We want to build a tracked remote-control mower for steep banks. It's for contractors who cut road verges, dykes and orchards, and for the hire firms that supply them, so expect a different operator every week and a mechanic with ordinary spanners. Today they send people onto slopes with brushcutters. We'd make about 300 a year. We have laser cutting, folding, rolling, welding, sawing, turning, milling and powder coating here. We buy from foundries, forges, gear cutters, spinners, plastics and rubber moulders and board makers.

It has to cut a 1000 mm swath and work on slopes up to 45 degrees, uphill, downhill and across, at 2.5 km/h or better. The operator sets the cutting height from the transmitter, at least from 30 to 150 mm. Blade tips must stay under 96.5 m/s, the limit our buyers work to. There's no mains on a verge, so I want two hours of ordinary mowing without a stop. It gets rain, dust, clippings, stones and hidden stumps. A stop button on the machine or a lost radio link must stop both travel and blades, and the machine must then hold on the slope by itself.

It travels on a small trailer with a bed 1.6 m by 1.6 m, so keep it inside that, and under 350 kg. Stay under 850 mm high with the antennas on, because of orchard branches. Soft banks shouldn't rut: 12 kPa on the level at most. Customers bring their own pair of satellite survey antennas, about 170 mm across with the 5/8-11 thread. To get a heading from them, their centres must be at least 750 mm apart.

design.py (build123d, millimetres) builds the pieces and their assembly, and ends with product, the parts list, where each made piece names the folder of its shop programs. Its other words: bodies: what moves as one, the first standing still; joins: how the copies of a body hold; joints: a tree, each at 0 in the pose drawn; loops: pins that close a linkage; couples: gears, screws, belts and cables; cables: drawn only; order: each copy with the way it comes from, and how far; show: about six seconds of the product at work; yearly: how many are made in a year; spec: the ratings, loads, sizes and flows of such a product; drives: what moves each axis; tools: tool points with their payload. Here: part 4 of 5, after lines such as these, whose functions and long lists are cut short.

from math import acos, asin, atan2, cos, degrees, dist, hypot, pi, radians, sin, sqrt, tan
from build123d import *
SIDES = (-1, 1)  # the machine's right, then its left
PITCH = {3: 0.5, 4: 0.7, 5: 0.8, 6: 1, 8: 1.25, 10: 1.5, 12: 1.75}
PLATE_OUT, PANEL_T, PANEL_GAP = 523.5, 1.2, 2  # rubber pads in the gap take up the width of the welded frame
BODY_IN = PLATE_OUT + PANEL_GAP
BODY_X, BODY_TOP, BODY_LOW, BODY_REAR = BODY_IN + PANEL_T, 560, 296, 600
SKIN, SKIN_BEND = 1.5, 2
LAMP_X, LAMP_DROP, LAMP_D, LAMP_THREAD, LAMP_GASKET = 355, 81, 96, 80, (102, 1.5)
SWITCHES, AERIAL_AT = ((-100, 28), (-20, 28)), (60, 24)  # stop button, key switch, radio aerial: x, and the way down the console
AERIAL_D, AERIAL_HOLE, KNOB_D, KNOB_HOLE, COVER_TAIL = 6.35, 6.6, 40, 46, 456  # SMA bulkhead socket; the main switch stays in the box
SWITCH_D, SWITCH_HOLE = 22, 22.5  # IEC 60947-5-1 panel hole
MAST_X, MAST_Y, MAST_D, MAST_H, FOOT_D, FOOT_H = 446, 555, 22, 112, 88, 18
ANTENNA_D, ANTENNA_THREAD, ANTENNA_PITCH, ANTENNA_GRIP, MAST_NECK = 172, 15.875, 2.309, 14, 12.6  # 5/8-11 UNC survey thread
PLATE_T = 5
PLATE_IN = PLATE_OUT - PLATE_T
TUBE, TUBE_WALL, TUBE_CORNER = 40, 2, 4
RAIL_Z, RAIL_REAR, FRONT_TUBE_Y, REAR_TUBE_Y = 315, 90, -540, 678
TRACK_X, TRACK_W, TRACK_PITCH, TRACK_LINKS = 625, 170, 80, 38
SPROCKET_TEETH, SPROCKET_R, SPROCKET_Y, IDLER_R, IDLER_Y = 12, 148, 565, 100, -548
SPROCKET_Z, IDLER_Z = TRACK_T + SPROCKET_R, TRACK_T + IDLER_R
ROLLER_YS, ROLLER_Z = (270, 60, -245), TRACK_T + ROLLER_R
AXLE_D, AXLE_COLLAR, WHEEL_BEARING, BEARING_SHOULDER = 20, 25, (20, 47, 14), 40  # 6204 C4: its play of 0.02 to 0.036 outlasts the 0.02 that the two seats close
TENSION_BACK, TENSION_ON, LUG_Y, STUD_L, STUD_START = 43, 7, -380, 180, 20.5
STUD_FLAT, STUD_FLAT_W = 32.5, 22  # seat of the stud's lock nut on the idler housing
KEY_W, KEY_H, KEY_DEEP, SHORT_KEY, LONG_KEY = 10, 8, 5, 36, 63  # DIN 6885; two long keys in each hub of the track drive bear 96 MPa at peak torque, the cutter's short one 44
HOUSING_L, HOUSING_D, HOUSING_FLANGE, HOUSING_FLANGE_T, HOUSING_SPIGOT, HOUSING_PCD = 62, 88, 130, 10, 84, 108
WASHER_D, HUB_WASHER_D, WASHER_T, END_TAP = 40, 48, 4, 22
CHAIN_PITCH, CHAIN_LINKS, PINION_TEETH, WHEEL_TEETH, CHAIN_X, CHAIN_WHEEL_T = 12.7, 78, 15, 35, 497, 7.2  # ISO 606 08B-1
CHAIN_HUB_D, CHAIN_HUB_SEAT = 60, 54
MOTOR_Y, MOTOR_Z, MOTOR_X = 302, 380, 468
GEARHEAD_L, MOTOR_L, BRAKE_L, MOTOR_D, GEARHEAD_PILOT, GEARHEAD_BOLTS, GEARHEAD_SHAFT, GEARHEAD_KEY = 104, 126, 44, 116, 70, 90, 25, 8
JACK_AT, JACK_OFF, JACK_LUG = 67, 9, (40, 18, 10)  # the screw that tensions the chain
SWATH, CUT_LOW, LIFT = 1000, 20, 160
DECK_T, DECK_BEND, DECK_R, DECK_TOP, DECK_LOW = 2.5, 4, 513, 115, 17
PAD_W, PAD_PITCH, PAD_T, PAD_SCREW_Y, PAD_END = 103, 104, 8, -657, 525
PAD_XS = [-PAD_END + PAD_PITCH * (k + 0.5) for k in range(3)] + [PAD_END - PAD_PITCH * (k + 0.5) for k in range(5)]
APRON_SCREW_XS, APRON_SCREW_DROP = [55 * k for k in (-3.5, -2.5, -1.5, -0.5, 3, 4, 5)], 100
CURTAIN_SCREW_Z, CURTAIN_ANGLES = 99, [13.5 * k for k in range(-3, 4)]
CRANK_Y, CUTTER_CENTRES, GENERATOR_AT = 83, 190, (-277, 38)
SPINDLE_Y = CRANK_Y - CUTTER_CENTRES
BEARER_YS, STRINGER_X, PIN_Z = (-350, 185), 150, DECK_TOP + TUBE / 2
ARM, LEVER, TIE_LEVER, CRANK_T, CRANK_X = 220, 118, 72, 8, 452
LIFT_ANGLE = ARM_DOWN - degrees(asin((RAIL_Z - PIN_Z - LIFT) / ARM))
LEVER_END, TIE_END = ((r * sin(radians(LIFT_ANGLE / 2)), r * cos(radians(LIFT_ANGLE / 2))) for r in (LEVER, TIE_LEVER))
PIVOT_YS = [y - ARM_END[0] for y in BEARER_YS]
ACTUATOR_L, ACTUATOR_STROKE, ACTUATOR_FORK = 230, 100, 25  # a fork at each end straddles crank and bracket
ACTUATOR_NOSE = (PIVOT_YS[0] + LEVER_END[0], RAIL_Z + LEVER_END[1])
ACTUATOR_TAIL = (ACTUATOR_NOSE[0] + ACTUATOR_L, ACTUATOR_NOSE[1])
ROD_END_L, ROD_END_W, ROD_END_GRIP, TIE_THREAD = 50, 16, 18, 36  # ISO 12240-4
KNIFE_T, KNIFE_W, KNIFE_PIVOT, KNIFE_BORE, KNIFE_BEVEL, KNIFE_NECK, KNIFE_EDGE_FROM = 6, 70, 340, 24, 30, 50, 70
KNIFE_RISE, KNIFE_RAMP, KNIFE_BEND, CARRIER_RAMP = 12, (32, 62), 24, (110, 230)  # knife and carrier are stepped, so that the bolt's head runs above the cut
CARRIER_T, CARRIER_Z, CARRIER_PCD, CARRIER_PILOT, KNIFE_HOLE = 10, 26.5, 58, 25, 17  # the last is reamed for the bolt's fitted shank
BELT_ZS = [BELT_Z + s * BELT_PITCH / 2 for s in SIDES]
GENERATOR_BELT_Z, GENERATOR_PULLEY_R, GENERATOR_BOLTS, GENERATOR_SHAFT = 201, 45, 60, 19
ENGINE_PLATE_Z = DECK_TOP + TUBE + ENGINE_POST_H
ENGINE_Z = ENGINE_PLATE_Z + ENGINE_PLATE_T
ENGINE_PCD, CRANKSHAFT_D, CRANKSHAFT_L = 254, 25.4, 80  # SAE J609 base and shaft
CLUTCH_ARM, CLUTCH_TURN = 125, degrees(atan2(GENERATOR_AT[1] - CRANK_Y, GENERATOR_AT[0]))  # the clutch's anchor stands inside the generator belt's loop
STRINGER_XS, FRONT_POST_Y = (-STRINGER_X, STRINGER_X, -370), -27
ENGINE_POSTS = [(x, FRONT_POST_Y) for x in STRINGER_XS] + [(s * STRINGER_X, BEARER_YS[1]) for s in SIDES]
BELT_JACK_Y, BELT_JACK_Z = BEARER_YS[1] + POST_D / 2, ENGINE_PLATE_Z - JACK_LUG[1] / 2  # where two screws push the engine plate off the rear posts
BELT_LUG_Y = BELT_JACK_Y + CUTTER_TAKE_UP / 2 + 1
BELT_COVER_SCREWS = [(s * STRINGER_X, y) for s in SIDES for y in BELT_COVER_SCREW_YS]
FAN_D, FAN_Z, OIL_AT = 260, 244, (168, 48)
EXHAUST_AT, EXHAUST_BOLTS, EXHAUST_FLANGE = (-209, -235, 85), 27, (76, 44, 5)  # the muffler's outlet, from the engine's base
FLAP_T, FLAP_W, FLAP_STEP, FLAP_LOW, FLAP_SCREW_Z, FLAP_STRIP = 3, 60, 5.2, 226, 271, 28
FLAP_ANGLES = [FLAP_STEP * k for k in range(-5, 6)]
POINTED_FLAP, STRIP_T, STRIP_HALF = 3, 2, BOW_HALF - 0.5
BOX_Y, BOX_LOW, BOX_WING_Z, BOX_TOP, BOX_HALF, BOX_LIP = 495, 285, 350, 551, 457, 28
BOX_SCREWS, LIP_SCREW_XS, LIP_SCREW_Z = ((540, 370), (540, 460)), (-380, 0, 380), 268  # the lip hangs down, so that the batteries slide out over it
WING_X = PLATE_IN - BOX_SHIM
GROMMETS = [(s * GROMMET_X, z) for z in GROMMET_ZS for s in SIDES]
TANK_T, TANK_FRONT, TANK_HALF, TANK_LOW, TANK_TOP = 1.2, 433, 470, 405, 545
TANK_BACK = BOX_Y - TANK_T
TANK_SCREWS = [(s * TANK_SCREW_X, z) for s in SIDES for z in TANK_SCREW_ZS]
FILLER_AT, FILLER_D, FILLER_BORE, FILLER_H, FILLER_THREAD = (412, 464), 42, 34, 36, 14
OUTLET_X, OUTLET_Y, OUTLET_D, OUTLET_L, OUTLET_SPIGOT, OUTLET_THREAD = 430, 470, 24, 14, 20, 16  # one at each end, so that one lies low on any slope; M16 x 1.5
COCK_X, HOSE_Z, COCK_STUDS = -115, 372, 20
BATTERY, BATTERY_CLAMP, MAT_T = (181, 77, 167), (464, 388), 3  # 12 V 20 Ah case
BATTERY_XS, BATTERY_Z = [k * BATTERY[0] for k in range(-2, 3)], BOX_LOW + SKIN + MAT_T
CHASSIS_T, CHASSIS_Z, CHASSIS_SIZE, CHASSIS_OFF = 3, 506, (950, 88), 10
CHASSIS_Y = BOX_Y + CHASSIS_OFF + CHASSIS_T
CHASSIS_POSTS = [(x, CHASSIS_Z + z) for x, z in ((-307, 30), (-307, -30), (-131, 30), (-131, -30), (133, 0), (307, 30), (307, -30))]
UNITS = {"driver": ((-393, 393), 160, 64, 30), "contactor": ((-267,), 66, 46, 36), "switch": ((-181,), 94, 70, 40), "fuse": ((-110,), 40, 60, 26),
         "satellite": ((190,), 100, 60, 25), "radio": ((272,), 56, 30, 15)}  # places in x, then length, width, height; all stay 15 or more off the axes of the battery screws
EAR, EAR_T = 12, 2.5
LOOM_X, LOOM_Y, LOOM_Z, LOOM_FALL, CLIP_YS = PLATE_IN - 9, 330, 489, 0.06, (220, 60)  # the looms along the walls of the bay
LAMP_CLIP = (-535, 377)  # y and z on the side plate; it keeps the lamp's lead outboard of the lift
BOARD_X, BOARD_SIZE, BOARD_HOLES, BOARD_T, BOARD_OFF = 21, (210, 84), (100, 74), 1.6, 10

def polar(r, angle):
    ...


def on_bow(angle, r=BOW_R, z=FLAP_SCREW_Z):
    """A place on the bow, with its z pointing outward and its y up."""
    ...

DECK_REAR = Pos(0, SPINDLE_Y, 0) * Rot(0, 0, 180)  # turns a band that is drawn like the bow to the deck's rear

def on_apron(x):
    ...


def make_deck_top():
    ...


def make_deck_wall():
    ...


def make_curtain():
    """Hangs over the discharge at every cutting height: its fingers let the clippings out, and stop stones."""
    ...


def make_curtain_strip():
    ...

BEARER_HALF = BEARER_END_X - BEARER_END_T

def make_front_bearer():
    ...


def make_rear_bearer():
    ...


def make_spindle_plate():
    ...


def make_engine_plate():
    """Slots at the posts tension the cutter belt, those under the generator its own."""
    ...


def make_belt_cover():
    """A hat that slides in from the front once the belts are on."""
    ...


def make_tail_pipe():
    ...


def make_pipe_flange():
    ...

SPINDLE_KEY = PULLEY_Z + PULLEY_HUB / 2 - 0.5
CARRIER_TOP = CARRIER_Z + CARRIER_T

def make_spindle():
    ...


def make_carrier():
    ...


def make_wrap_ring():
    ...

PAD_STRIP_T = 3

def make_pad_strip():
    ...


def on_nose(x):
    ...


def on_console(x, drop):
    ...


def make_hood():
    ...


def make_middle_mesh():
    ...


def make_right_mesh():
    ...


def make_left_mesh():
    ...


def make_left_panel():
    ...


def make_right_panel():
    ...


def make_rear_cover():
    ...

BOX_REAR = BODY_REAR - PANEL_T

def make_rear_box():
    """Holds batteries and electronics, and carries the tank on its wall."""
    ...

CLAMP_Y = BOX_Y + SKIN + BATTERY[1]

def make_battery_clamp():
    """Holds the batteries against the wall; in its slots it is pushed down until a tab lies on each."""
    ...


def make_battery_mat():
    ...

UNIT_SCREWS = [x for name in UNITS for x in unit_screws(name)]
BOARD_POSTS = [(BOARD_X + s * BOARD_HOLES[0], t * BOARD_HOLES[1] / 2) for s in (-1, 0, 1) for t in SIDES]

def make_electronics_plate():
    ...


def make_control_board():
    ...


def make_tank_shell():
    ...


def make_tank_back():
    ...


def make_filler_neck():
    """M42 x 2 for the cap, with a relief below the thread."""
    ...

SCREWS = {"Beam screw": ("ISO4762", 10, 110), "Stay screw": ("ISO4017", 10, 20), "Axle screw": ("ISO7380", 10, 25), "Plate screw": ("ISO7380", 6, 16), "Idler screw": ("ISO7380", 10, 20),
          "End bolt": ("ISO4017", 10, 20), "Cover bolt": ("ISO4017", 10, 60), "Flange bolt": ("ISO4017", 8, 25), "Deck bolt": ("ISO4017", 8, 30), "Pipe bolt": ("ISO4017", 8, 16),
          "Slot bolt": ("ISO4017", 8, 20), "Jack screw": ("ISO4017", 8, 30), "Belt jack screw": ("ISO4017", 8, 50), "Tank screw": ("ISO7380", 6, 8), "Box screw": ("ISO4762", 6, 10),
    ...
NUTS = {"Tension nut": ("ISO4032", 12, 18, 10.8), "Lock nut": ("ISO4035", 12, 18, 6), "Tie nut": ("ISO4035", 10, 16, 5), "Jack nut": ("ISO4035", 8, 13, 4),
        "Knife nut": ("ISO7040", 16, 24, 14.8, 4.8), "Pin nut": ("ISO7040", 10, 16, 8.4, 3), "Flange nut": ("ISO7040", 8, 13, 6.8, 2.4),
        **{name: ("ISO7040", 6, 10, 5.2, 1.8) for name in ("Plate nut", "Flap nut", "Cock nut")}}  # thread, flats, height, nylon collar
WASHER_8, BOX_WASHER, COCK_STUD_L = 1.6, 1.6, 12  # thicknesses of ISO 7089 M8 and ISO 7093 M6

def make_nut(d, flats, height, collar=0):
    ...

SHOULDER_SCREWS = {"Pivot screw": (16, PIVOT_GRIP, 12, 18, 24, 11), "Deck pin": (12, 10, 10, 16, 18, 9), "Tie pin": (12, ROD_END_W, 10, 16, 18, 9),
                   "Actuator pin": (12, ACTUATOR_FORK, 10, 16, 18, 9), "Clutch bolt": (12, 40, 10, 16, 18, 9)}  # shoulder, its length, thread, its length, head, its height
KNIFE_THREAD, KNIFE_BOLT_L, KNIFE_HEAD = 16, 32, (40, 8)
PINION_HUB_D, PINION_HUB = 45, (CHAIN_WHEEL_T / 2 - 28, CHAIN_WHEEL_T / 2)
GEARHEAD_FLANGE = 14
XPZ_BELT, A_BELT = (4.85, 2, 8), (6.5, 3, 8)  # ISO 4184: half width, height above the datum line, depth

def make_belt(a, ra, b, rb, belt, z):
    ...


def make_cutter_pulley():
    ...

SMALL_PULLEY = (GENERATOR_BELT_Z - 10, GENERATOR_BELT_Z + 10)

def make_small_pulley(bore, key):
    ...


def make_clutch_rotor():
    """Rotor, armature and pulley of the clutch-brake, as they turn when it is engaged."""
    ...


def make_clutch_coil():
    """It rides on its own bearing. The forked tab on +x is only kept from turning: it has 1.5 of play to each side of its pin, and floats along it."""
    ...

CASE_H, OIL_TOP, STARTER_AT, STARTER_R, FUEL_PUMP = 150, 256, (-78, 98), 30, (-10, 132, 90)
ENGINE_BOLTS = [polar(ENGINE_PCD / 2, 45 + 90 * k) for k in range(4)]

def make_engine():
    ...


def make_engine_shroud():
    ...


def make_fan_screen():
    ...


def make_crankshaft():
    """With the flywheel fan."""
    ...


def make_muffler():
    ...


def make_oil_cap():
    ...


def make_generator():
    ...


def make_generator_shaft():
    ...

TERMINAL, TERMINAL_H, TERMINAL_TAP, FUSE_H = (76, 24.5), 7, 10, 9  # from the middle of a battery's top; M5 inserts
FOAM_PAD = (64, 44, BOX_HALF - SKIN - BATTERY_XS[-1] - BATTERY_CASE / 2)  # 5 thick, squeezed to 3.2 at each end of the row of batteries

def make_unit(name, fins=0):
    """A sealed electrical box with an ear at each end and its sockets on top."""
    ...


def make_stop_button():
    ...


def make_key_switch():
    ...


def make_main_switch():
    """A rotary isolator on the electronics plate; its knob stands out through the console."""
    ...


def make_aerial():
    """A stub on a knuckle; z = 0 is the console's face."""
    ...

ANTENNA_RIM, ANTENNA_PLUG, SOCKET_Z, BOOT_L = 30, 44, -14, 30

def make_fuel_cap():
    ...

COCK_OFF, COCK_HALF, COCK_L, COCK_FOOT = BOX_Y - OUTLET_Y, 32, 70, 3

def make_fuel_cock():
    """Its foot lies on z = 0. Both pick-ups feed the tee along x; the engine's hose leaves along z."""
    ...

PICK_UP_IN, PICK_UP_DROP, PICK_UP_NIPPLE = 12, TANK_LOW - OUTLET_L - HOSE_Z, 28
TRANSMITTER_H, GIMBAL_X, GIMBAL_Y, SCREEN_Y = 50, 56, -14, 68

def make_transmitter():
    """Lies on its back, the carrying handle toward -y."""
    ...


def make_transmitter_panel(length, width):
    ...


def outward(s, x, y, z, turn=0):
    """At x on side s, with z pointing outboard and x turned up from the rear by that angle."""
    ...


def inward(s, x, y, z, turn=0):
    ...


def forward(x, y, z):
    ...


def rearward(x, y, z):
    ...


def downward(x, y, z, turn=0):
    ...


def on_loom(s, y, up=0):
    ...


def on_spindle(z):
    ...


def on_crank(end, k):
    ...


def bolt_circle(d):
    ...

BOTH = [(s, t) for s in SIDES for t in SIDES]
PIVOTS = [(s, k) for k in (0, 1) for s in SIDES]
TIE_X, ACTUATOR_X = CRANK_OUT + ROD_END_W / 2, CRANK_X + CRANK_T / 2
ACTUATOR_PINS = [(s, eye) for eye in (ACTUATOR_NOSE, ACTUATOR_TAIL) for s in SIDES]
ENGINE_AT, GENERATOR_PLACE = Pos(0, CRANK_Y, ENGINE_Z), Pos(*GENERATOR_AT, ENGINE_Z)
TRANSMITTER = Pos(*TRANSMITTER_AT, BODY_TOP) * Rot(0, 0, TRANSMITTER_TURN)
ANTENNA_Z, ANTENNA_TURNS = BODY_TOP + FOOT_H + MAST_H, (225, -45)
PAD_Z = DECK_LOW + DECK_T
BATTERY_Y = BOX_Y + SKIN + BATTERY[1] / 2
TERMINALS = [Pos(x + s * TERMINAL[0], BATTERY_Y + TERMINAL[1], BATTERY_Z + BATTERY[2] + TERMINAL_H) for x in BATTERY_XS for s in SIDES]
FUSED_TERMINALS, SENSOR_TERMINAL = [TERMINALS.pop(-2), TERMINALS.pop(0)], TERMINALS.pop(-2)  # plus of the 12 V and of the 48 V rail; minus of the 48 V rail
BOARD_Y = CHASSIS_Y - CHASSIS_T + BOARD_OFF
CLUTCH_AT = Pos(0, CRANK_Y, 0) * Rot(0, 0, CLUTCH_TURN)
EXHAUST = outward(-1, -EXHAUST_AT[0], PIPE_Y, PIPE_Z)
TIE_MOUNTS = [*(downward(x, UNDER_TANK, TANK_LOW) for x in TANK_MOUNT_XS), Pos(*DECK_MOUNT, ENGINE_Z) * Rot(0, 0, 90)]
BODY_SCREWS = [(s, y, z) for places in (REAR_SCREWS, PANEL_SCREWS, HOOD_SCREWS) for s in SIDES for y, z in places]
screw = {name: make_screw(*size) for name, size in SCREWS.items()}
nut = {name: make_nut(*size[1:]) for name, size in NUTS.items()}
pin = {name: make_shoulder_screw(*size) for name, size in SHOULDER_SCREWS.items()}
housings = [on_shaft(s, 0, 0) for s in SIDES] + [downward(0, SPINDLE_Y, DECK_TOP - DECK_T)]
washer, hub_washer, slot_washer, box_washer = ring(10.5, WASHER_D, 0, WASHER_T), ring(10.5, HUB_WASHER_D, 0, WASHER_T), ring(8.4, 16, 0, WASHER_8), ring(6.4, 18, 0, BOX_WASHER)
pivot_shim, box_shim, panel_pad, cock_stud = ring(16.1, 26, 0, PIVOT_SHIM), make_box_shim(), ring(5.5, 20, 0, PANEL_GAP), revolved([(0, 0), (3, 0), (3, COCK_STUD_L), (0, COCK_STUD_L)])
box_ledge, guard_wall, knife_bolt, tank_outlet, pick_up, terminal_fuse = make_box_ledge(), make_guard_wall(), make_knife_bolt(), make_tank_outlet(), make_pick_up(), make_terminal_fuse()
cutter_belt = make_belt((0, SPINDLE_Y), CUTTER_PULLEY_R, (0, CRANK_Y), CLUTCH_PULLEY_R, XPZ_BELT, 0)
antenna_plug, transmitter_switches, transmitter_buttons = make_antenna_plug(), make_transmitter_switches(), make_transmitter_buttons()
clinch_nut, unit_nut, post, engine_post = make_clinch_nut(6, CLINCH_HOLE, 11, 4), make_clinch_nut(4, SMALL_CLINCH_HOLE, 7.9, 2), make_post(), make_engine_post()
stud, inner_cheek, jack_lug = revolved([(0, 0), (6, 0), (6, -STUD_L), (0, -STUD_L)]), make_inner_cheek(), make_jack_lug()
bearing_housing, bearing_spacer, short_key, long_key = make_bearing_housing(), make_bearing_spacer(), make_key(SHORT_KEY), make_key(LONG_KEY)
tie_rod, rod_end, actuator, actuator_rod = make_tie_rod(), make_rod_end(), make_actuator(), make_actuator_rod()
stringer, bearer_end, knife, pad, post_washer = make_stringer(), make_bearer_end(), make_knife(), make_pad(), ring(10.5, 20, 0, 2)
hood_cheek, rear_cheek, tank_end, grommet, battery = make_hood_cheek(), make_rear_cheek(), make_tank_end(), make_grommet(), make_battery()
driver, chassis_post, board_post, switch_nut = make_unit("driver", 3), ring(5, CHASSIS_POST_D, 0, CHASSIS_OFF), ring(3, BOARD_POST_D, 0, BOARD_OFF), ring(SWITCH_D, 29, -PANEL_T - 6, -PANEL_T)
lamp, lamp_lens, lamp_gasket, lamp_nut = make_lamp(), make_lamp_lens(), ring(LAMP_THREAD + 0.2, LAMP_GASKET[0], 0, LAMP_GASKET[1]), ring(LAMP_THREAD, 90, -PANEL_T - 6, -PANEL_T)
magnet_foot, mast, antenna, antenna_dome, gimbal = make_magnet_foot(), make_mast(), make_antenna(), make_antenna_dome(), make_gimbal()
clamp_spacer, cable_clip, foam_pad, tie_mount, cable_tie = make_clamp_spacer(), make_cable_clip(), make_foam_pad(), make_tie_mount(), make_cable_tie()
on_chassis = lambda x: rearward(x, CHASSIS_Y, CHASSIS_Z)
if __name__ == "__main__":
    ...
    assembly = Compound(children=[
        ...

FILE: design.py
        *[Pos(s * ACTUATOR_X, *ACTUATOR_TAIL) * actuator for s in SIDES],  # Actuator
        *[Pos(s * ACTUATOR_X, *ACTUATOR_NOSE) * actuator_rod for s in SIDES],  # Actuator rod
        *[inward(s, ACTUATOR_X + ACTUATOR_FORK / 2, *eye) * pin["Actuator pin"] for s, eye in ACTUATOR_PINS],  # Actuator pin
        *[outward(s, ACTUATOR_X + ACTUATOR_FORK / 2, *eye) * nut["Pin nut"] for s, eye in ACTUATOR_PINS],  # Pin nut

        Location() * make_deck_top(),  # Deck top-1
        Location() * make_deck_wall(),  # Deck wall-1
        Pos(0, BEARER_YS[0], PIN_Z) * make_front_bearer(),  # Front bearer-1
        Pos(0, BEARER_YS[1], PIN_Z) * make_rear_bearer(),  # Rear bearer-1
        *[Pos(x, 0, PIN_Z) * stringer for x in STRINGER_XS],  # Stringer
        *[outward(s, BEARER_HALF, BEARER_YS[k], PIN_Z) * bearer_end for s, k in PIVOTS],  # Bearer end
        on_spindle(DECK_TOP) * make_spindle_plate(),  # Spindle plate-1
        *[housings[2] * Pos(0, 0, HOUSING_FLANGE_T) * hole * screw["Deck bolt"] for hole in bolt_circle(HOUSING_PCD)],  # Deck bolt
        *[on_spindle(DECK_TOP + PLATE_T) * hole * nut["Flange nut"] for hole in bolt_circle(HOUSING_PCD)],  # Flange nut
        on_spindle(0) * make_spindle(),  # Spindle-1
        on_spindle(SPINDLE_KEY) * short_key,  # Short key-1
        on_spindle(0) * make_cutter_pulley(),  # Cutter pulley-1
        on_spindle(CARRIER_Z) * make_carrier(),  # Carrier-1
        on_spindle(CARRIER_TOP) * make_wrap_ring(),  # Wrap ring-1
        *[downward(0, SPINDLE_Y, CARRIER_Z) * hole * screw["End bolt"] for hole in bolt_circle(CARRIER_PCD)],  # End bolt
        *[Pos(s * KNIFE_PIVOT, SPINDLE_Y, CUT_LOW) * Rot(0, 0, 90 - 90 * s) * knife for s in SIDES],  # Knife
        *[downward(s * KNIFE_PIVOT, SPINDLE_Y, CARRIER_Z + KNIFE_RISE) * knife_bolt for s in SIDES],  # Knife bolt
        *[Pos(s * KNIFE_PIVOT, SPINDLE_Y, CARRIER_TOP + KNIFE_RISE) * nut["Knife nut"] for s in SIDES],  # Knife nut
        *[Pos(x, PAD_SCREW_Y, PAD_Z) * pad for x in PAD_XS],  # Pad
        Pos(0, PAD_SCREW_Y, PAD_Z + PAD_T) * make_pad_strip(),  # Pad strip-1
        *[Pos(x, PAD_SCREW_Y, PAD_Z + PAD_T + PAD_STRIP_T) * screw["Pad screw"] for x in PAD_XS],  # Pad screw
        *[downward(x, PAD_SCREW_Y, DECK_LOW) * clinch_nut for x in PAD_XS],  # Clinch nut
        *[on_apron(x) * Pos(0, 0, -DECK_T) * Rot(180, 0, 0) * clinch_nut for x in APRON_SCREW_XS],  # Clinch nut
        *[on_apron(x) * screw["Apron screw"] for x in APRON_SCREW_XS],  # Apron screw
        DECK_REAR * make_curtain(),  # Curtain-1
        DECK_REAR * make_curtain_strip(),  # Curtain strip-1
        *[DECK_REAR * on_bow(a, DECK_R + FLAP_T + STRIP_T, CURTAIN_SCREW_Z) * screw["Flap screw"] for a in CURTAIN_ANGLES],  # Flap screw
        *[DECK_REAR * on_bow(a, DECK_R - DECK_T, CURTAIN_SCREW_Z) * Rot(180, 0, 0) * nut["Flap nut"] for a in CURTAIN_ANGLES],  # Flap nut
        Pos(0, 0, DECK_TOP + TUBE) * make_belt_cover(),  # Belt cover-1
        *[Pos(x, y, DECK_TOP + TUBE + SKIN) * screw["Tapping screw"] for x, y in BELT_COVER_SCREWS],  # Tapping screw
        Pos(0, 0, ENGINE_PLATE_Z) * make_engine_plate(),  # Engine plate-1
        *[rearward(s * STRINGER_X, BELT_LUG_Y, BELT_JACK_Z) * jack_lug for s in SIDES],  # Jack lug
        *[rearward(s * STRINGER_X, BELT_JACK_Y + SCREWS["Belt jack screw"][2], BELT_JACK_Z) * screw["Belt jack screw"] for s in SIDES],  # Belt jack screw
        *[rearward(s * STRINGER_X, BELT_LUG_Y + JACK_LUG[2], BELT_JACK_Z) * nut["Jack nut"] for s in SIDES],  # Jack nut
        *[Pos(x, y, ENGINE_Z) * post_washer for x, y in ENGINE_POSTS],  # Post washer
        *[Pos(x, y, ENGINE_Z + 2) * screw["Engine bolt"] for x, y in ENGINE_POSTS],  # Engine bolt
        *[downward(x, CRANK_Y + y, ENGINE_PLATE_Z) * screw["Engine bolt"] for x, y in ENGINE_BOLTS],  # Engine bolt
        ENGINE_AT * make_engine(),  # Engine-1
        ENGINE_AT * make_engine_shroud(),  # Engine shroud-1
        ENGINE_AT * make_fan_screen(),  # Fan screen-1
        ENGINE_AT * make_muffler(),  # Muffler-1
        Location() * make_tail_pipe(),  # Tail pipe-1
        EXHAUST * make_pipe_flange(),  # Pipe flange-1
        *[EXHAUST * Pos(s * EXHAUST_BOLTS, 0, EXHAUST_FLANGE[2]) * screw["Pipe bolt"] for s in SIDES],  # Pipe bolt
        ENGINE_AT * Pos(*OIL_AT, OIL_TOP) * make_oil_cap(),  # Oil cap-1
        ENGINE_AT * make_crankshaft(),  # Crankshaft-1
        Pos(0, CRANK_Y, 0) * make_small_pulley(CRANKSHAFT_D, 6.35),  # Crank pulley-1
        Pos(0, CRANK_Y, 0) * make_clutch_rotor(),  # Clutch rotor-1
        CLUTCH_AT * make_clutch_coil(),  # Clutch coil-1
        CLUTCH_AT * downward(CLUTCH_ARM, 0, ENGINE_PLATE_Z) * pin["Clutch bolt"],  # Clutch bolt-1
        CLUTCH_AT * Pos(CLUTCH_ARM, 0, ENGINE_Z) * nut["Tie nut"],  # Tie nut-5
        GENERATOR_PLACE * make_generator(),  # Generator-1
        GENERATOR_PLACE * make_generator_shaft(),  # Generator shaft-1
        Pos(*GENERATOR_AT, 0) * make_small_pulley(GENERATOR_SHAFT, 6),  # Generator pulley-1
        *[Pos(0, 0, z) * cutter_belt for z in BELT_ZS],  # Cutter belt
        Location() * make_belt(GENERATOR_AT, GENERATOR_PULLEY_R, (0, CRANK_Y), GENERATOR_PULLEY_R, A_BELT, GENERATOR_BELT_Z),  # Generator belt-1

        Location() * make_rear_box(),  # Rear box-1
        *[inward(s, PLATE_IN, y, z) * box_shim for s in SIDES for y, z in BOX_SCREWS],  # Box shim
        *[inward(s, WING_X - SKIN, y, z) * box_washer for s in SIDES for y, z in BOX_SCREWS],  # Box washer
        *[inward(s, WING_X - SKIN - BOX_WASHER, y, z) * screw["Box screw"] for s in SIDES for y, z in BOX_SCREWS],  # Box screw
        *[rearward(x, BOX_Y + SKIN, z) * clinch_nut for x, z in TANK_SCREWS],  # Clinch nut
        *[forward(s * BATTERY_CLAMP[0], BOX_Y, BATTERY_CLAMP[1]) * clinch_nut for s in SIDES],  # Clinch nut
        *[forward(x, BOX_REAR - SKIN, LIP_SCREW_Z) * clinch_nut for x in LIP_SCREW_XS],  # Clinch nut
        *[forward(x, BOX_Y, z) * grommet for x, z in GROMMETS],  # Grommet
        *[Pos(x, BATTERY_Y, BATTERY_Z) * battery for x in BATTERY_XS],  # Battery
        *[place * screw["Terminal screw"] for place in TERMINALS],  # Terminal screw
        *[place * terminal_fuse for place in FUSED_TERMINALS],  # Terminal fuse
        SENSOR_TERMINAL * terminal_fuse,  # Battery sensor-1
        *[place * Pos(0, 0, FUSE_H) * screw["Fuse screw"] for place in (*FUSED_TERMINALS, SENSOR_TERMINAL)],  # Fuse screw
        Pos(0, BATTERY_Y, BATTERY_Z - MAT_T) * make_battery_mat(),  # Battery mat-1
        *[inward(s, BOX_HALF - SKIN, BATTERY_Y, BATTERY_Z + FOAM_PAD[1] / 2 + 3) * foam_pad for s in SIDES],  # Foam pad
        *[rearward(s * BATTERY_CLAMP[0], BOX_Y + SKIN, BATTERY_CLAMP[1]) * clamp_spacer for s in SIDES],  # Clamp spacer
        Location() * make_battery_clamp(),  # Battery clamp-1
        *[rearward(s * BATTERY_CLAMP[0], CLAMP_Y + SKIN, BATTERY_CLAMP[1]) * screw["Clamp screw"] for s in SIDES],  # Clamp screw
        *[rearward(x, BOX_Y, z) * chassis_post for x, z in CHASSIS_POSTS],  # Chassis standoff
        Pos(0, CHASSIS_Y, CHASSIS_Z) * make_electronics_plate(),  # Electronics plate-1
        *[rearward(x, CHASSIS_Y, z) * screw["Chassis screw"] for x, z in CHASSIS_POSTS],  # Chassis screw
        *[on_chassis(x) * driver for x in UNITS["driver"][0]],  # Motor driver
        on_chassis(*UNITS["switch"][0]) * make_main_switch(),  # Main switch-1
        on_chassis(*UNITS["contactor"][0]) * make_unit("contactor"),  # Contactor-1
        on_chassis(*UNITS["fuse"][0]) * make_unit("fuse"),  # Fuse holder-1
        on_chassis(*UNITS["satellite"][0]) * make_unit("satellite"),  # Satellite receiver-1
        on_chassis(*UNITS["radio"][0]) * make_unit("radio"),  # Radio receiver-1
        *[on_chassis(x) * Pos(0, 0, EAR_T) * screw["Unit screw"] for x in UNIT_SCREWS],  # Unit screw
        *[forward(x, CHASSIS_Y - CHASSIS_T, CHASSIS_Z) * unit_nut for x in UNIT_SCREWS],  # Unit nut
        *[rearward(x, CHASSIS_Y - CHASSIS_T, CHASSIS_Z + z) * board_post for x, z in BOARD_POSTS],  # Board standoff
        rearward(BOARD_X, BOARD_Y, CHASSIS_Z) * make_control_board(),  # Control board-1
        *[rearward(x, BOARD_Y + BOARD_T, CHASSIS_Z + z) * screw["Board screw"] for x, z in BOARD_POSTS],  # Board screw
        Location() * make_tank_shell(),  # Tank shell-1
        Location() * make_tank_back(),  # Tank back-1
        *[Pos(s * (TANK_HALF + TANK_T / 2), 0, 0) * tank_end for s in SIDES],  # Tank end
        Pos(*FILLER_AT, TANK_TOP) * make_filler_neck(),  # Filler neck-1
        *[downward(s * OUTLET_X, OUTLET_Y, TANK_LOW) * tank_outlet for s in SIDES],  # Tank outlet
        *[downward(s * OUTLET_X, OUTLET_Y, TANK_LOW - OUTLET_L, 90 + 90 * s) * pick_up for s in SIDES],  # Pick-up
        forward(COCK_X, BOX_Y, HOSE_Z) * make_fuel_cock(),  # Fuel cock-1
        *[forward(COCK_X, BOX_Y + SKIN, HOSE_Z + s * COCK_STUDS) * cock_stud for s in SIDES],  # Cock stud
        *[forward(COCK_X, BOX_Y - COCK_FOOT, HOSE_Z + s * COCK_STUDS) * nut["Cock nut"] for s in SIDES],  # Cock nut
        Pos(*FILLER_AT, TANK_TOP + FILLER_H) * make_fuel_cap(),  # Fuel cap-1
        *[forward(x, TANK_BACK, z) * screw["Tank screw"] for x, z in TANK_SCREWS],  # Tank screw
        *[place * tie_mount for place in TIE_MOUNTS],  # Tie mount
        *[place * cable_tie for place in TIE_MOUNTS],  # Cable tie

        Location() * make_rear_cover(),  # Rear cover-1
        *[Pos(s * (BODY_X - PANEL_T / 2), 0, 0) * rear_cheek for s in SIDES],  # Rear cheek
        *[rearward(x, BODY_REAR, LIP_SCREW_Z) * screw["Guard screw"] for x in LIP_SCREW_XS],  # Guard screw
        on_console(*SWITCHES[0]) * make_stop_button(),  # Stop button-1
        on_console(*SWITCHES[1]) * make_key_switch(),  # Key switch-1
        on_console(*AERIAL_AT) * make_aerial(),  # Radio aerial-1
        on_console(*AERIAL_AT) * Pos(0, 0, -PANEL_T - 2) * make_nut(AERIAL_D, 10, 2),  # Aerial nut-1
        *[on_console(*place) * switch_nut for place in SWITCHES],  # Switch nut
        Location() * make_right_panel(),  # Right panel-1
        Location() * make_left_panel(),  # Left panel-1
        *[inward(s, BODY_IN, y, on_loom(s, y)[2]) * cable_clip for s in SIDES for y in CLIP_YS],  # Cable clip
        *[inward(s, PLATE_IN, *LAMP_CLIP) * cable_clip for s in SIDES],  # Cable clip
        Location() * make_hood(),  # Hood-1
        *[Pos(s * (BODY_X - PANEL_T / 2), 0, 0) * hood_cheek for s in SIDES],  # Hood cheek
        Location() * make_right_mesh(),  # Right mesh-1
        Location() * make_middle_mesh(),  # Middle mesh-1
        Location() * make_left_mesh(),  # Left mesh-1
        *[outward(s, PLATE_OUT, y, z) * panel_pad for s, y, z in BODY_SCREWS],  # Panel pad
        *[outward(s, BODY_X, y, z) * screw["Panel screw"] for s, y, z in BODY_SCREWS],  # Panel screw
        *[on_nose(s * LAMP_X) * lamp_gasket for s in SIDES],  # Lamp gasket
        *[on_nose(s * LAMP_X) * Pos(0, 0, LAMP_GASKET[1]) * lamp for s in SIDES],  # Lamp
        *[on_nose(s * LAMP_X) * Pos(0, 0, LAMP_GASKET[1]) * lamp_lens for s in SIDES],  # Lamp lens
        *[on_nose(s * LAMP_X) * lamp_nut for s in SIDES],  # Lamp nut
        *[Pos(s * MAST_X, MAST_Y, BODY_TOP) * magnet_foot for s in SIDES],  # Magnet foot
        *[Pos(s * MAST_X, MAST_Y, BODY_TOP + FOOT_H) * mast for s in SIDES],  # Mast
        *[Pos(s * MAST_X, MAST_Y, ANTENNA_Z) * Rot(0, 0, turn) * antenna for s, turn in zip(SIDES, ANTENNA_TURNS)],  # Antenna
        *[Pos(s * MAST_X, MAST_Y, ANTENNA_Z) * Pos(*polar(ANTENNA_PLUG, turn), SOCKET_Z) * antenna_plug for s, turn in zip(SIDES, ANTENNA_TURNS)],  # Antenna plug
        *[Pos(s * MAST_X, MAST_Y, ANTENNA_Z + ANTENNA_RIM) * antenna_dome for s in SIDES],  # Antenna dome
        TRANSMITTER * make_transmitter(),  # Transmitter-1
        *[TRANSMITTER * Pos(s * GIMBAL_X, GIMBAL_Y, TRANSMITTER_H) * gimbal for s in SIDES],  # Gimbal
        TRANSMITTER * Pos(0, SCREEN_Y, TRANSMITTER_H) * make_transmitter_panel(84, 38),  # Transmitter screen-1
        *[TRANSMITTER * Pos(s * GIMBAL_X, SCREEN_Y, TRANSMITTER_H) * transmitter_buttons for s in SIDES],  # Transmitter buttons
        *[TRANSMITTER * Pos(s * GIMBAL_X, GIMBAL_Y - 48, TRANSMITTER_H) * transmitter_switches for s in SIDES],  # Transmitter switches
        TRANSMITTER * Pos(0, GIMBAL_Y - 10, TRANSMITTER_H) * make_transmitter_panel(34, 76),  # Transmitter keys-1
    ])


# ================================================================ Product

def each(name, first, last=None):
    """Copies of a piece: the first so many, or first to last."""
    return [f"{name}-{k}" for k in (range(first, last + 1) if last else range(1, first + 1))]


def one(k, *names):
    return [f"{name}-{k}" for name in names]


def batch(k, size, *names, skip=0):
    """The k-th lot of that size, counted from 1, of each piece."""
    return [copy for name in names for copy in each(name, skip + (k - 1) * size + 1, skip + k * size)]


def put(copies, way=None, travel=60, **more):
    return {"put": [copies] if isinstance(copies, str) else copies, **({"from": list(way), "travel": travel} if way else {}), **more}


def group(name, steps, way, travel):
    return [{"group": name, "steps": steps}, put("@" + name, way, travel)]


def thread(d, start, end, male=False, pitch=None):
    return {"male": male, "d": d, "pitch": pitch or PITCH[d], "from": list(start), "to": list(end)}


def end_thread(z, way):
    return thread(10, (0, 0, z), (0, 0, z - way * END_TAP))


def made(material, finish, *names):
    return {name: {"folder": name.lower().replace(" ", "_"), "material": material, "finish": finish} for name in names}


def bought(name, finish, material, grams, **more):
    return {"bought": name, "finish": finish, "material": material, "grams": grams, **more}


RED, BLACK, ZINC = "#d8150f paint", "#151517 paint", "zinc steel"
STEEL, ALUMINIUM = "steel C45", "aluminium A380"
GEAR_MOTOR = "brushless planetary gear motor 48 V 1200 W 3000 rpm 25:1, Hall sensors, spring-applied brake 12 V 12 W"
ENGINE = "petrol engine (vertical-shaft mower motor) 452 cc 12 kW, governed, magneto with kill lead, electric start, automatic choke, fuel and oil pumps, charging coil 15 A, muffler with spark arrester and gasket"
CLUTCH = "electric blade clutch-brake 12 V 50 W, 25.4 bore, pulley 112 SPZ with two grooves"
GENERATOR = "generator 56 V 2.5 kW, fan-cooled, with rectifier and a regulator that limits the charge by a battery sensor"
ACTUATOR = "linear actuator 12 V 72 W 2500 N, 4000 N static, 7 mm/s, stroke 100, forked ends, self-locking screw, limit switches"
LAMP, ANTENNA, RADIO = "LED headlamp 12 V 9 W IP67", "GNSS survey antenna, 5/8-11 thread, TNC socket", "two-stick radio transmitter 2.4 GHz"
pieces = {
    **made("structural steel S355", BLACK, "Side plate", "Beam cheek", "Inner cheek", "Beam top", "Tension lug", "Chain hub", "Crank", "Deck top", "Deck wall", "Carrier", "Engine plate"),
    **made("mild steel S235", BLACK, "Cross tube", "Side rail", "Pivot sleeve", "Post", "Engine post", "Guard post", "Motor bracket", "Jack lug", "Box ledge", "Actuator bracket", "Bow plate", "Guard bow", "Flap strip", "Beam sleeve",
           "Roller plate", "Crank hub", "Cross shaft", "Front bearer", "Rear bearer", "Stringer", "Bearer end", "Spindle plate", "Wrap ring", "Pad strip", "Curtain strip", "Filler neck", "Tank outlet"),
    **made("mild steel S235", ZINC, "Roller spacer", "Cover spacer", "Bearing spacer", "Clamp spacer", "Tie rod"),
    **made("steel DC01", BLACK, "Chain guard", "Guard wall", "Sprocket cover", "Belt cover", "Rear box", "Battery clamp", "Tank shell", "Tank back", "Tank end"),
    **made("steel DC01", RED, "Hood", "Hood cheek", "Right panel", "Left panel", "Rear cover", "Rear cheek"),
    **made("steel DC01", "#8a1a18 paint", "Right mesh", "Middle mesh", "Left mesh"),
    **made(STEEL, BLACK, "Idler housing", "Roller"),
    **made(STEEL, ZINC, "Roller axle", "Idler axle", "Sprocket shaft", "Spindle"),
    **made("wear steel 450 HB", "blackened steel", "Knife"),
    **made("ductile iron", BLACK, "Sprocket"),
    **made("cast iron", BLACK, "Bearing housing"),
    **made("aluminium A356", BLACK, "Idler wheel"),
    **made("aluminium 5052-H32", "aluminium", "Electronics plate"),
    **made("stainless steel 304", "stainless steel", "Tail pipe", "Pipe flange"),
    **made("stainless steel 303", "stainless steel", "Mast"),
    **made("rubber NR", "black rubber", "Pad", "Flap", "Curtain", "Battery mat"),
    **made("rubber NR", "#4a4a4a rubber", "Pointed flap"),
    **made("FR4", "green plastic", "Control board"),
    **{name: {"bought": f"{kind} {'' if kind == 'TAPPING' else 'M'}{d}x{length}", "finish": ZINC} for name, (kind, d, length) in SCREWS.items()},
    **{name: bought(f"shoulder screw ISO 7379 {d} x {grip:g} M{m}", ZINC, "alloy steel 42CrMo4", round((d * d * grip + m * m * length + head * head * height) / 170),
                    threads=[thread(m, (0, 0, 0), (0, 0, -length), True)]) for name, (d, grip, m, length, head, height) in SHOULDER_SCREWS.items()},
    **{name: {"bought": f"{kind} M{d}", "finish": ZINC} for name, (kind, d, *size) in NUTS.items()},
    "Knife bolt": bought(f"blade bolt 10.9 M{KNIFE_THREAD} x {KNIFE_BOLT_L}, journal {KNIFE_BORE}, fitted shank {KNIFE_HOLE}", ZINC, "alloy steel 42CrMo4", 140,
                         threads=[thread(KNIFE_THREAD, (0, 0, 1 - CARRIER_T), (0, 0, -KNIFE_BOLT_L), True, 2)]),
    "Tension stud": {"bought": f"ROD M12x{STUD_L}"}, "Post washer": {"bought": "ISO7089 M10"}, "Slot washer": {"bought": "ISO7089 M8"}, "Cock stud": {"bought": f"STUD M6x{COCK_STUD_L}"},
    "Box shim": bought("slotted shim 30 x 24 x 1.5, or 0.5 to 3 as the frame needs", ZINC, "steel DC01", 7), "Pivot shim": bought("shim ring 16 x 26 x 2, or as leaves 0.5 of end play", "steel", "spring steel", 5),
    "Panel pad": bought("self-adhesive rubber washer 5.5 x 20 x 2.5", "black rubber", "rubber EPDM", 1),
    "Box washer": bought("large washer ISO 7093 6.4 x 18 x 1.6", ZINC, STEEL, 3), "Clinch nut": {"bought": "CLINCH M6"}, "Unit nut": {"bought": "CLINCH M4"},
    "Chassis standoff": {"bought": f"STANDOFF M5x{CHASSIS_OFF}"}, "Board standoff": {"bought": f"STANDOFF M3x{BOARD_OFF}"},
    "Wheel bearing inner": bought("ball bearing 6204-2RS C4 20 x 47 x 14", "steel", "bearing steel 100Cr6", 32),
    "Wheel bearing outer": bought("ball bearing 6204-2RS C4 20 x 47 x 14", "steel", "bearing steel 100Cr6", 75),
    "Shaft bearing inner": bought("ball bearing 6207-2RS C3 35 x 72 x 17", "steel", "bearing steel 100Cr6", 95),
    "Shaft bearing outer": bought("ball bearing 6207-2RS C3 35 x 72 x 17", "steel", "bearing steel 100Cr6", 195),
    "End washer": bought("heavy washer 10.5 x 40 x 4", ZINC, STEEL, 36), "Hub washer": bought("heavy washer 10.5 x 48 x 4", ZINC, STEEL, 54),
    "Short key": bought(f"parallel key DIN 6885 A {KEY_W} x {KEY_H} x {SHORT_KEY}", "steel", STEEL, 21), "Long key": bought(f"parallel key DIN 6885 A {KEY_W} x {KEY_H} x {LONG_KEY}", "steel", STEEL, 38),
    "Pivot bush": bought("flanged bronze bush 16 x 20 x 16", "bronze", "sintered bronze", 16), "Arm bush": bought("bronze bush 12 x 16 x 8", "bronze", "sintered bronze", 5),
    "Rod end": bought("rod end ISO 12240-4 SI 12, M12", ZINC, STEEL, 100, threads=[thread(12, (0, 0, ROD_END_L), (0, 0, ROD_END_L - 24))]),
    "Track": bought(f"rubber track {TRACK_W} x {TRACK_PITCH} x {TRACK_LINKS}, steel cords", "#453d38 rubber", "rubber NR", 13500, inside="black rubber"),
    "Chain": bought(f"sealed X-ring roller chain 428 (08B-1 sizes), 29 kN, {CHAIN_LINKS} links", "blackened steel", STEEL, 800),
    "Chain wheel": bought(f"weld-on plate wheel 08B-1, {WHEEL_TEETH} teeth, bore {CHAIN_HUB_SEAT}", "blackened steel", "structural steel S355", 740),
    "Chain pinion": bought(f"chain wheel 08B-1, {PINION_TEETH} teeth, hub 45 x 28, bore 25 keyed", "blackened steel", STEEL, 290),
    "Gearhead": bought(GEAR_MOTOR, BLACK, ALUMINIUM, 4200, threads=[thread(8, (x, y, 0), (x, y, -GEARHEAD_FLANGE)) for x, y in ((s * GEARHEAD_BOLTS / 2, t * GEARHEAD_BOLTS / 2) for s, t in BOTH)]),
    "Gearhead shaft": bought(GEAR_MOTOR, "steel", STEEL, 600, threads=[end_thread(CHAIN_X - MOTOR_X + PINION_HUB[1] - 1, 1)]),
    "Drive motor": bought(GEAR_MOTOR, BLACK, ALUMINIUM, 4500), "Motor brake": bought(GEAR_MOTOR, BLACK, ALUMINIUM, 1000),
    "Actuator": bought(ACTUATOR, "aluminium", ALUMINIUM, 1250), "Actuator rod": bought(ACTUATOR, "stainless steel", "stainless steel 304", 280),
    "Engine": bought(ENGINE, "aluminium", ALUMINIUM, 16500, threads=[thread(10, (x, y, 0), (x, y, 24)) for x, y in ENGINE_BOLTS]),
    "Engine shroud": bought(ENGINE, "#1b1b1b plastic", "PP", 1600), "Fan screen": bought(ENGINE, "#2e2c2a plastic", "PP", 200),
    "Muffler": bought(ENGINE, "blackened steel", "steel DC01", 1500,
                      threads=[thread(8, *((EXHAUST_AT[0] + x, EXHAUST_AT[1] + s * EXHAUST_BOLTS, EXHAUST_AT[2]) for x in (0, 14))) for s in SIDES]),
    "Oil cap": bought(ENGINE, "#f2c200 plastic", "PA6", 30),
    "Crankshaft": bought(ENGINE, "blackened steel", STEEL, 8200, threads=[end_thread(-CRANKSHAFT_L, -1)]),
    "Clutch rotor": bought(CLUTCH, ZINC, STEEL, 2200), "Clutch coil": bought(CLUTCH, ZINC, STEEL, 1400),
    "Generator": bought(GENERATOR, BLACK, ALUMINIUM, 7400, threads=[thread(8, (0, s * GENERATOR_BOLTS, 0), (0, s * GENERATOR_BOLTS, 20)) for s in SIDES]),
    "Generator shaft": bought(GENERATOR, "steel", STEEL, 500, threads=[end_thread(SMALL_PULLEY[0] - ENGINE_Z + 1, -1)]),
    "Cutter pulley": bought("V-belt pulley 224 SPZ with two grooves, bore 35 keyed", "blackened steel", "cast iron", 2500),
    "Crank pulley": bought("V-belt pulley 90 A, bore 25.4 keyed", "aluminium", ALUMINIUM, 280), "Generator pulley": bought("V-belt pulley 90 A, bore 19 keyed", "aluminium", ALUMINIUM, 290),
    "Cutter belt": bought("cogged wedge belt XPZ 925, matched pair", "black rubber", "rubber EPDM", 60), "Generator belt": bought("aramid mower V-belt 4LK340, 1/2 x 34 inch", "black rubber", "rubber CR", 90),
    "Battery": bought("sealed lead-acid battery 12 V 20 Ah", "#202020 plastic", "ABS", 5200,
                      threads=[thread(5, *((s * TERMINAL[0], TERMINAL[1], BATTERY[2] + TERMINAL_H - z) for z in (0, TERMINAL_TAP))) for s in SIDES]),
    "Terminal fuse": bought("battery terminal fuse 125 A 58 V", "black plastic", "PBT-GF30 V0", 6), "Battery sensor": bought("battery terminal current sensor 150 A", "black plastic", "PBT-GF30 V0", 8),
    "Motor driver": bought("brushless motor driver 48 V 60 A, switching the separately fed 12 V brake, potted, IP67", "aluminium", ALUMINIUM, 600),
    "Main switch": bought("rotary battery isolator 58 V 200 A, two M8 studs, sealed knob", "red plastic", "PBT-GF30 V0", 380),
    "Contactor": bought("DC contactor 48 V 150 A, coil 12 V, with mirror contact and precharge resistor", "black plastic", "PBT-GF30 V0", 300), "Fuse holder": bought("fuse holder with fuses 60 A 58 V and 30 A", "black plastic", "PBT-GF30 V0", 80),
    "Satellite receiver": bought("two-antenna RTK GNSS receiver with gyro, 5 V 2 W", "aluminium", ALUMINIUM, 160), "Radio receiver": bought("radio receiver 2.4 GHz, 10 channels, 5 V, set to give no pulses without a valid signal", "black plastic", "ABS", 20),
    **{name: bought(what, finish, "PA6-GF30 V0", 70, threads=[thread(SWITCH_D, (0, 0, 0), (0, 0, -14), True, 1)]) for name, what, finish in (
        ("Stop button", "emergency stop button 22 mm, latching, 2 NC, 10 A", "red plastic"), ("Key switch", "key switch 22 mm 12 V 30 A", "chrome"))},
    "Radio aerial": bought("stub aerial 2.4 GHz on an SMA bulkhead socket", "black plastic", "ABS", 12, threads=[thread(AERIAL_D, (0, 0, 0), (0, 0, -8), True, 0.706)]),
    "Aerial nut": bought("SMA nut 1/4-36", "brass", "brass C360", 1, threads=[thread(AERIAL_D, (0, 0, 0), (0, 0, 2), pitch=0.706)]),
    "Switch nut": bought("ring nut M22 x 1", "black plastic", "PA6-GF30", 4, threads=[thread(SWITCH_D, (0, 0, -PANEL_T), (0, 0, -PANEL_T - 6), pitch=1)]),
    "Cable clip": bought("self-adhesive cable tie mount with tie", "black plastic", "PA6", 2),
    "Tie mount": bought("weld-on cable tie mount 30 x 8", BLACK, "steel DC01", 4), "Cable tie": bought("cable tie 4.8 x 160, UV and heat stabilised", "black plastic", "PA6", 1, flexible=True),
    "Foam pad": bought("self-adhesive foam pad 64 x 44 x 5", "black foam", "foam", 2),
    "Grommet": bought("rubber grommet 25 x 30 x 1.5", "black rubber", "rubber EPDM", 4),
    "Lamp": bought(LAMP, "chrome", ALUMINIUM, 170, threads=[thread(LAMP_THREAD, (0, 0, 0), (0, 0, -14), True, 2)]), "Lamp lens": bought(LAMP, "clear", "PC", 30),
    "Lamp gasket": bought(LAMP, "black rubber", "rubber EPDM", 5),
    "Lamp nut": bought("ring nut M80 x 2", "black plastic", "PA6-GF30", 12, threads=[thread(LAMP_THREAD, (0, 0, -PANEL_T), (0, 0, -PANEL_T - 6), pitch=2)]),
    "Magnet foot": bought("rubber-coated magnet foot 88, M10 stud", "black plastic", STEEL, 260, threads=[thread(10, (0, 0, FOOT_H), (0, 0, FOOT_H + 16), True)]),
    "Antenna": bought(ANTENNA, "#8d8d8d plastic", "ASA", 300, threads=[thread(ANTENNA_THREAD, (0, 0, 0), (0, 0, ANTENNA_GRIP + 7), pitch=ANTENNA_PITCH)]),
    "Antenna dome": bought(ANTENNA, "white plastic", "ASA", 90), "Antenna plug": bought(ANTENNA, "black rubber", "TPE", 12),
    "Fuel cap": bought("vented fuel cap M42 x 2 with roll-over valve", "#2f86a6 plastic", "PA6", 50, threads=[thread(FILLER_D, (0, 0, -FILLER_THREAD), (0, 0, 0), pitch=2)]),
    "Fuel cock": bought("fuel cock with two inlets, three 6 mm nipples and a foot", "brass", "brass C360", 120),
    "Pick-up": bought("self-closing fuel pick-up strainer, M16 x 1.5 banjo with sealing rings and 6 mm nipple", "brass", "brass C360", 70,
                      threads=[thread(OUTLET_THREAD, (0, 0, 0), (0, 0, -PICK_UP_IN), True, 1.5)]),
    "Transmitter": bought(RADIO, "#e4e6e8 plastic", "ABS", 620), "Gimbal": bought(RADIO, "black plastic", "ABS", 25),
    "Transmitter screen": bought(RADIO, "#7d7f74 plastic", "PC", 20), "Transmitter keys": bought(RADIO, "#3c3c3e plastic", "ABS", 5),
    "Transmitter switches": bought(RADIO, "#55585c plastic", "ABS", 6), "Transmitter buttons": bought(RADIO, "#7f8f9c plastic", "ABS", 2),
}
pieces["Cover bolt"]["finish"] = "blackened steel"
pieces["Idler housing"]["threads"] = [thread(12, (STUD_FLAT, 0, 0), (BEARING_SHOULDER / 2, 0, 0))]
pieces["Tank outlet"]["threads"] = [thread(OUTLET_THREAD, (0, 0, OUTLET_L), (0, 0, -1.5), pitch=1.5)]
pieces["Mast"]["threads"] = [thread(ANTENNA_THREAD, (0, 0, MAST_H + 4), (0, 0, MAST_H + 4 + ANTENNA_GRIP), True, ANTENNA_PITCH), end_thread(0, -1)]

XP, XM, YP, YM, ZP, ZM = (1, 0, 0), (-1, 0, 0), (0, 1, 0), (0, -1, 0), (0, 0, 1), (0, 0, -1)
bodies, joints, couples, loops, drives, stops, joins = {"frame": []}, [], [], [], [], [], []


def joint(name, on, copies, at, axis=XP, kind="hinge", **more):
    bodies[name] = copies
    joints.append({"name": name, "type": kind, "on": on, "moves": name, "at": list(at), "axis": list(axis), **more})


def join(how, base, *others):
    joins.extend([other, base, how] for other in others)


# ---- Lift: a parallelogram of four cranks, worked by two actuators
joint("lift", "frame", ["Cross shaft-1", *batch(1, 2, "Crank", "Crank hub", "Pivot screw", "Pivot shim", "Arm bush", "Tie pin", "Tie nut"), *each("Arm bush", 5, 6)], (0, PIVOT_YS[0], RAIL_Z), range=[0, LIFT_ANGLE])
DECK_NUTS, FLAP_COUNT = len(PAD_XS) + len(APRON_SCREW_XS), len(FLAP_ANGLES)
curtain_screws, curtain_nuts = (each(name, FLAP_COUNT + 1, FLAP_COUNT + len(CURTAIN_ANGLES)) for name in ("Flap screw", "Flap nut"))
joint("deck", "lift", [*one(1, "Deck top", "Deck wall", "Front bearer", "Rear bearer", "Spindle plate", "Pad strip", "Belt cover", "Engine plate", "Engine", "Engine shroud", "Fan screen", "Muffler", "Oil cap",
                            "Tail pipe", "Pipe flange", "Clutch coil", "Clutch bolt", "Generator", "Generator belt", "Curtain", "Curtain strip"), *curtain_screws, *curtain_nuts,
                       *each("Stringer", 3), *batch(1, 4, "Bearer end", "Deck pin", "Tapping screw"), *each("Engine post", 5), *batch(1, 2, "Cutter belt", "Belt jack screw", "Pipe bolt"),
                       *batch(2, 2, "Jack lug", "Jack nut"), "Tie nut-5", "Bearing housing-3", *each("Shaft bearing outer", 5, 6), *each("Deck bolt", 4), *each("Flange nut", 9, 12),
                       *batch(5, 2, "Slot bolt", "Slot washer"), *batch(1, 8, "Pad", "Pad screw"), *each("Clinch nut", DECK_NUTS), *each("Apron screw", len(APRON_SCREW_XS)),
                       *each("Post washer", 5), *each("Engine bolt", 9), *one(5, "Tie mount", "Cable tie")], (0, BEARER_YS[0], PIN_Z))
joint("cutter", "deck", [*one(1, "Spindle", "Cutter pulley", "Carrier", "Wrap ring"), "Short key-1", "Bearing spacer-3", *each("Shaft bearing inner", 5, 6), "Hub washer-5", "End bolt-3", *each("End bolt", 8, 11),
                         *batch(1, 2, "Knife bolt", "Knife nut")], (0, SPINDLE_Y, DECK_TOP), ZM)
joint("crankshaft", "deck", [*one(1, "Crankshaft", "Crank pulley", "Clutch rotor"), "End washer-19", "End bolt-6"], (0, CRANK_Y, ENGINE_Z), ZM)
joint("generator", "deck", [*one(1, "Generator shaft", "Generator pulley"), "End washer-20", "End bolt-7"], (*GENERATOR_AT, ENGINE_Z), ZM)
couples += [{"follows": "crankshaft", "drive": "cutter", "between": ["Clutch rotor-1", "Cutter pulley-1"], "belt": "Cutter belt-1"},
            {"follows": "generator", "drive": "crankshaft", "between": ["Generator pulley-1", "Crank pulley-1"], "belt": "Generator belt-1"}]
drives += [{"joint": "cutter", "by": ["Engine-1", "Crankshaft-1"], "rated": 60, "peak": 66, "speed": 10800, "brake": True},
           {"joint": "lift", "by": ["Actuator-1", "Actuator rod-1"], "rated": 535, "peak": 535, "speed": 3.5, "brake": True}]

for k, s, side in ((1, -1, "right"), (2, 1, "left")):
    x = s * TRACK_X
    joint(f"{side} track", "frame", [*one(k, "Sprocket shaft", "Sprocket", "Cover spacer", "Sprocket cover", "Cover bolt", "Chain hub", "Chain wheel", "Bearing spacer", "End bolt"),
                                     *batch(k, 2, "Shaft bearing inner"), *batch(k, 4, "Long key"), f"Hub washer-{k}", f"Hub washer-{2 + k}"], (x, SPROCKET_Y, SPROCKET_Z))
    joint(f"{side} motor", "frame", [*one(k, "Gearhead shaft", "Chain pinion"), f"End washer-{16 + k}", f"End bolt-{3 + k}"], (s * MOTOR_X, MOTOR_Y, MOTOR_Z))
    turns = [360 * way / PITCH[12] for way in (-TENSION_ON, TENSION_BACK)]
    joint(f"{side} tension nut", "frame", [f"Tension nut-{2 * k - 1}"], (x, LUG_Y, IDLER_Z), YM, range=turns, after={f"{side} lock nut": -turns[0]}, holds_by=[f"Tension nut-{2 * k}", f"Tension lug-{2 * k}"])
    joint(f"{side} tension", "frame", [*one(k, "Idler housing", "Tension stud"), f"Lock nut-{4 + k}", *batch(k, 2, "Wheel bearing outer", skip=12)], (x, IDLER_Y, IDLER_Z), YM, "slide", range=[-TENSION_BACK, TENSION_ON])
    joint(f"{side} lock nut", f"{side} tension", [f"Tension nut-{2 * k}"], (x, LUG_Y, IDLER_Z), YP, "screw", pitch=PITCH[12], range=[0, 15 * 360], comes_out=True)
    joint(f"{side} idler", f"{side} tension", [f"Idler axle-{k}", *batch(k, 2, "Idler wheel", "Idler screw"), *batch(k, 2, "Wheel bearing inner", "End washer", skip=12)], (x, IDLER_Y, IDLER_Z))
    couples += [{"follows": f"{side} motor", "drive": f"{side} track", "between": one(k, "Chain pinion", "Chain wheel"), "belt": f"Chain-{k}"},
                {"follows": f"{side} idler", "drive": f"{side} track", "between": [f"Idler wheel-{2 * k}", f"Sprocket-{k}"], "belt": f"Track-{k}"},
                {"follows": f"{side} tension", "drive": f"{side} tension nut", "ratio": -PITCH[12] / 360, "between": [f"Tension stud-{k}", f"Tension nut-{2 * k - 1}"]}]
    for n, y in enumerate(ROLLER_YS, 3 * k - 2):
        joint(f"roller {n}", "frame", [f"Roller-{n}", *batch(n, 2, "Wheel bearing outer")], (x, y, ROLLER_Z))
        couples.append({"follows": f"roller {n}", "drive": f"{side} track", "between": [f"Roller-{n}", f"Sprocket-{k}"], "belt": f"Track-{k}"})
    drives.append({"joint": f"{side} track", "by": one(k, "Gearhead", "Gearhead shaft"), "rated": 200, "peak": 400, "speed": 308, "brake": True})
    joint(f"{side} rear crank", "frame", one(2 + k, "Crank", "Crank hub", "Pivot screw", "Pivot shim", "Arm bush", "Tie pin", "Tie nut"), (s * CRANK_X, PIVOT_YS[1], RAIL_Z))
    joint(f"{side} tie rod", "lift", [f"Tie rod-{k}", *one(k, "Rod end", "Lock nut"), *one(2 + k, "Rod end", "Lock nut")], (s * TIE_X, *on_crank(TIE_END, 0)))
    joint(f"{side} actuator", "frame", [f"Actuator-{k}", *one(2 + k, "Actuator pin", "Pin nut")], (s * ACTUATOR_X, *ACTUATOR_TAIL))
    joint(f"{side} actuator rod", f"{side} actuator", one(k, "Actuator rod", "Actuator pin", "Pin nut"), (s * ACTUATOR_X, *ACTUATOR_NOSE), YM, "slide", range=[0, ACTUATOR_STROKE])
    loops += [{"between": [f"{side} rear crank", "deck"], "at": [s * CRANK_X, BEARER_YS[1], PIN_Z], "axis": XP},
              {"between": [f"{side} tie rod", f"{side} rear crank"], "at": [s * TIE_X, *on_crank(TIE_END, 1)], "axis": XP},
              {"between": [f"{side} actuator rod", "lift"], "at": [s * ACTUATOR_X, *ACTUATOR_NOSE], "axis": XP}]
    joint(f"knife {k}", "cutter", [f"Knife-{k}"], (s * KNIFE_PIVOT, SPINDLE_Y, CUT_LOW + KNIFE_RISE), ZP)

    # MIG welds of frame, beam, cranks, deck, tank and covers; the meshes are spot-welded
    join("weld", f"Side plate-{k}", *each("Cross tube", 2), *one(k, "Side rail", "Motor bracket", "Box ledge"), *batch(k, 7, "Post"), *batch(k, 2, "Guard post"))
    join("weld", f"Side rail-{k}", "Cross tube-1", f"Actuator bracket-{k}", f"Pivot sleeve-{k}", f"Pivot sleeve-{k + 2}")
    join("weld", f"Motor bracket-{k}", f"Jack lug-{k}")
    join("weld", "Engine plate-1", f"Jack lug-{2 + k}")
    join("weld", f"Chain guard-{k}", f"Guard wall-{k}")
    join("weld", f"Chain hub-{k}", f"Chain wheel-{k}")
    for cheek in one(k, "Beam cheek", "Inner cheek"):
        join("weld", cheek, f"Beam top-{k}", *batch(k, 2, "Tension lug"), *batch(k, 6, "Beam sleeve"))
    join("weld", "Cross shaft-1", f"Crank-{k}")
    join("weld", "Front bearer-1", f"Bearer end-{k}")
    join("weld", "Rear bearer-1", f"Bearer end-{k + 2}", f"Engine post-{3 + k}")
    join("weld", "Tank shell-1", *one(k, "Tank end", "Tank outlet"))
    join("weld", "Tank back-1", f"Tank end-{k}")
    join("weld", "Hood-1", f"Hood cheek-{k}")
    join("weld", "Rear cover-1", f"Rear cheek-{k}")
    join("magnet", "Rear cover-1", f"Magnet foot-{k}")
    join("press", f"Crank-{k}", f"Arm bush-{4 + k}")
    join("press", f"Actuator bracket-{k}", f"Arm bush-{6 + k}")
    join("press", f"Idler axle-{k}", *batch(k, 2, "Wheel bearing inner", skip=12))
    join("press", f"Idler housing-{k}", *batch(k, 2, "Wheel bearing outer", skip=12))
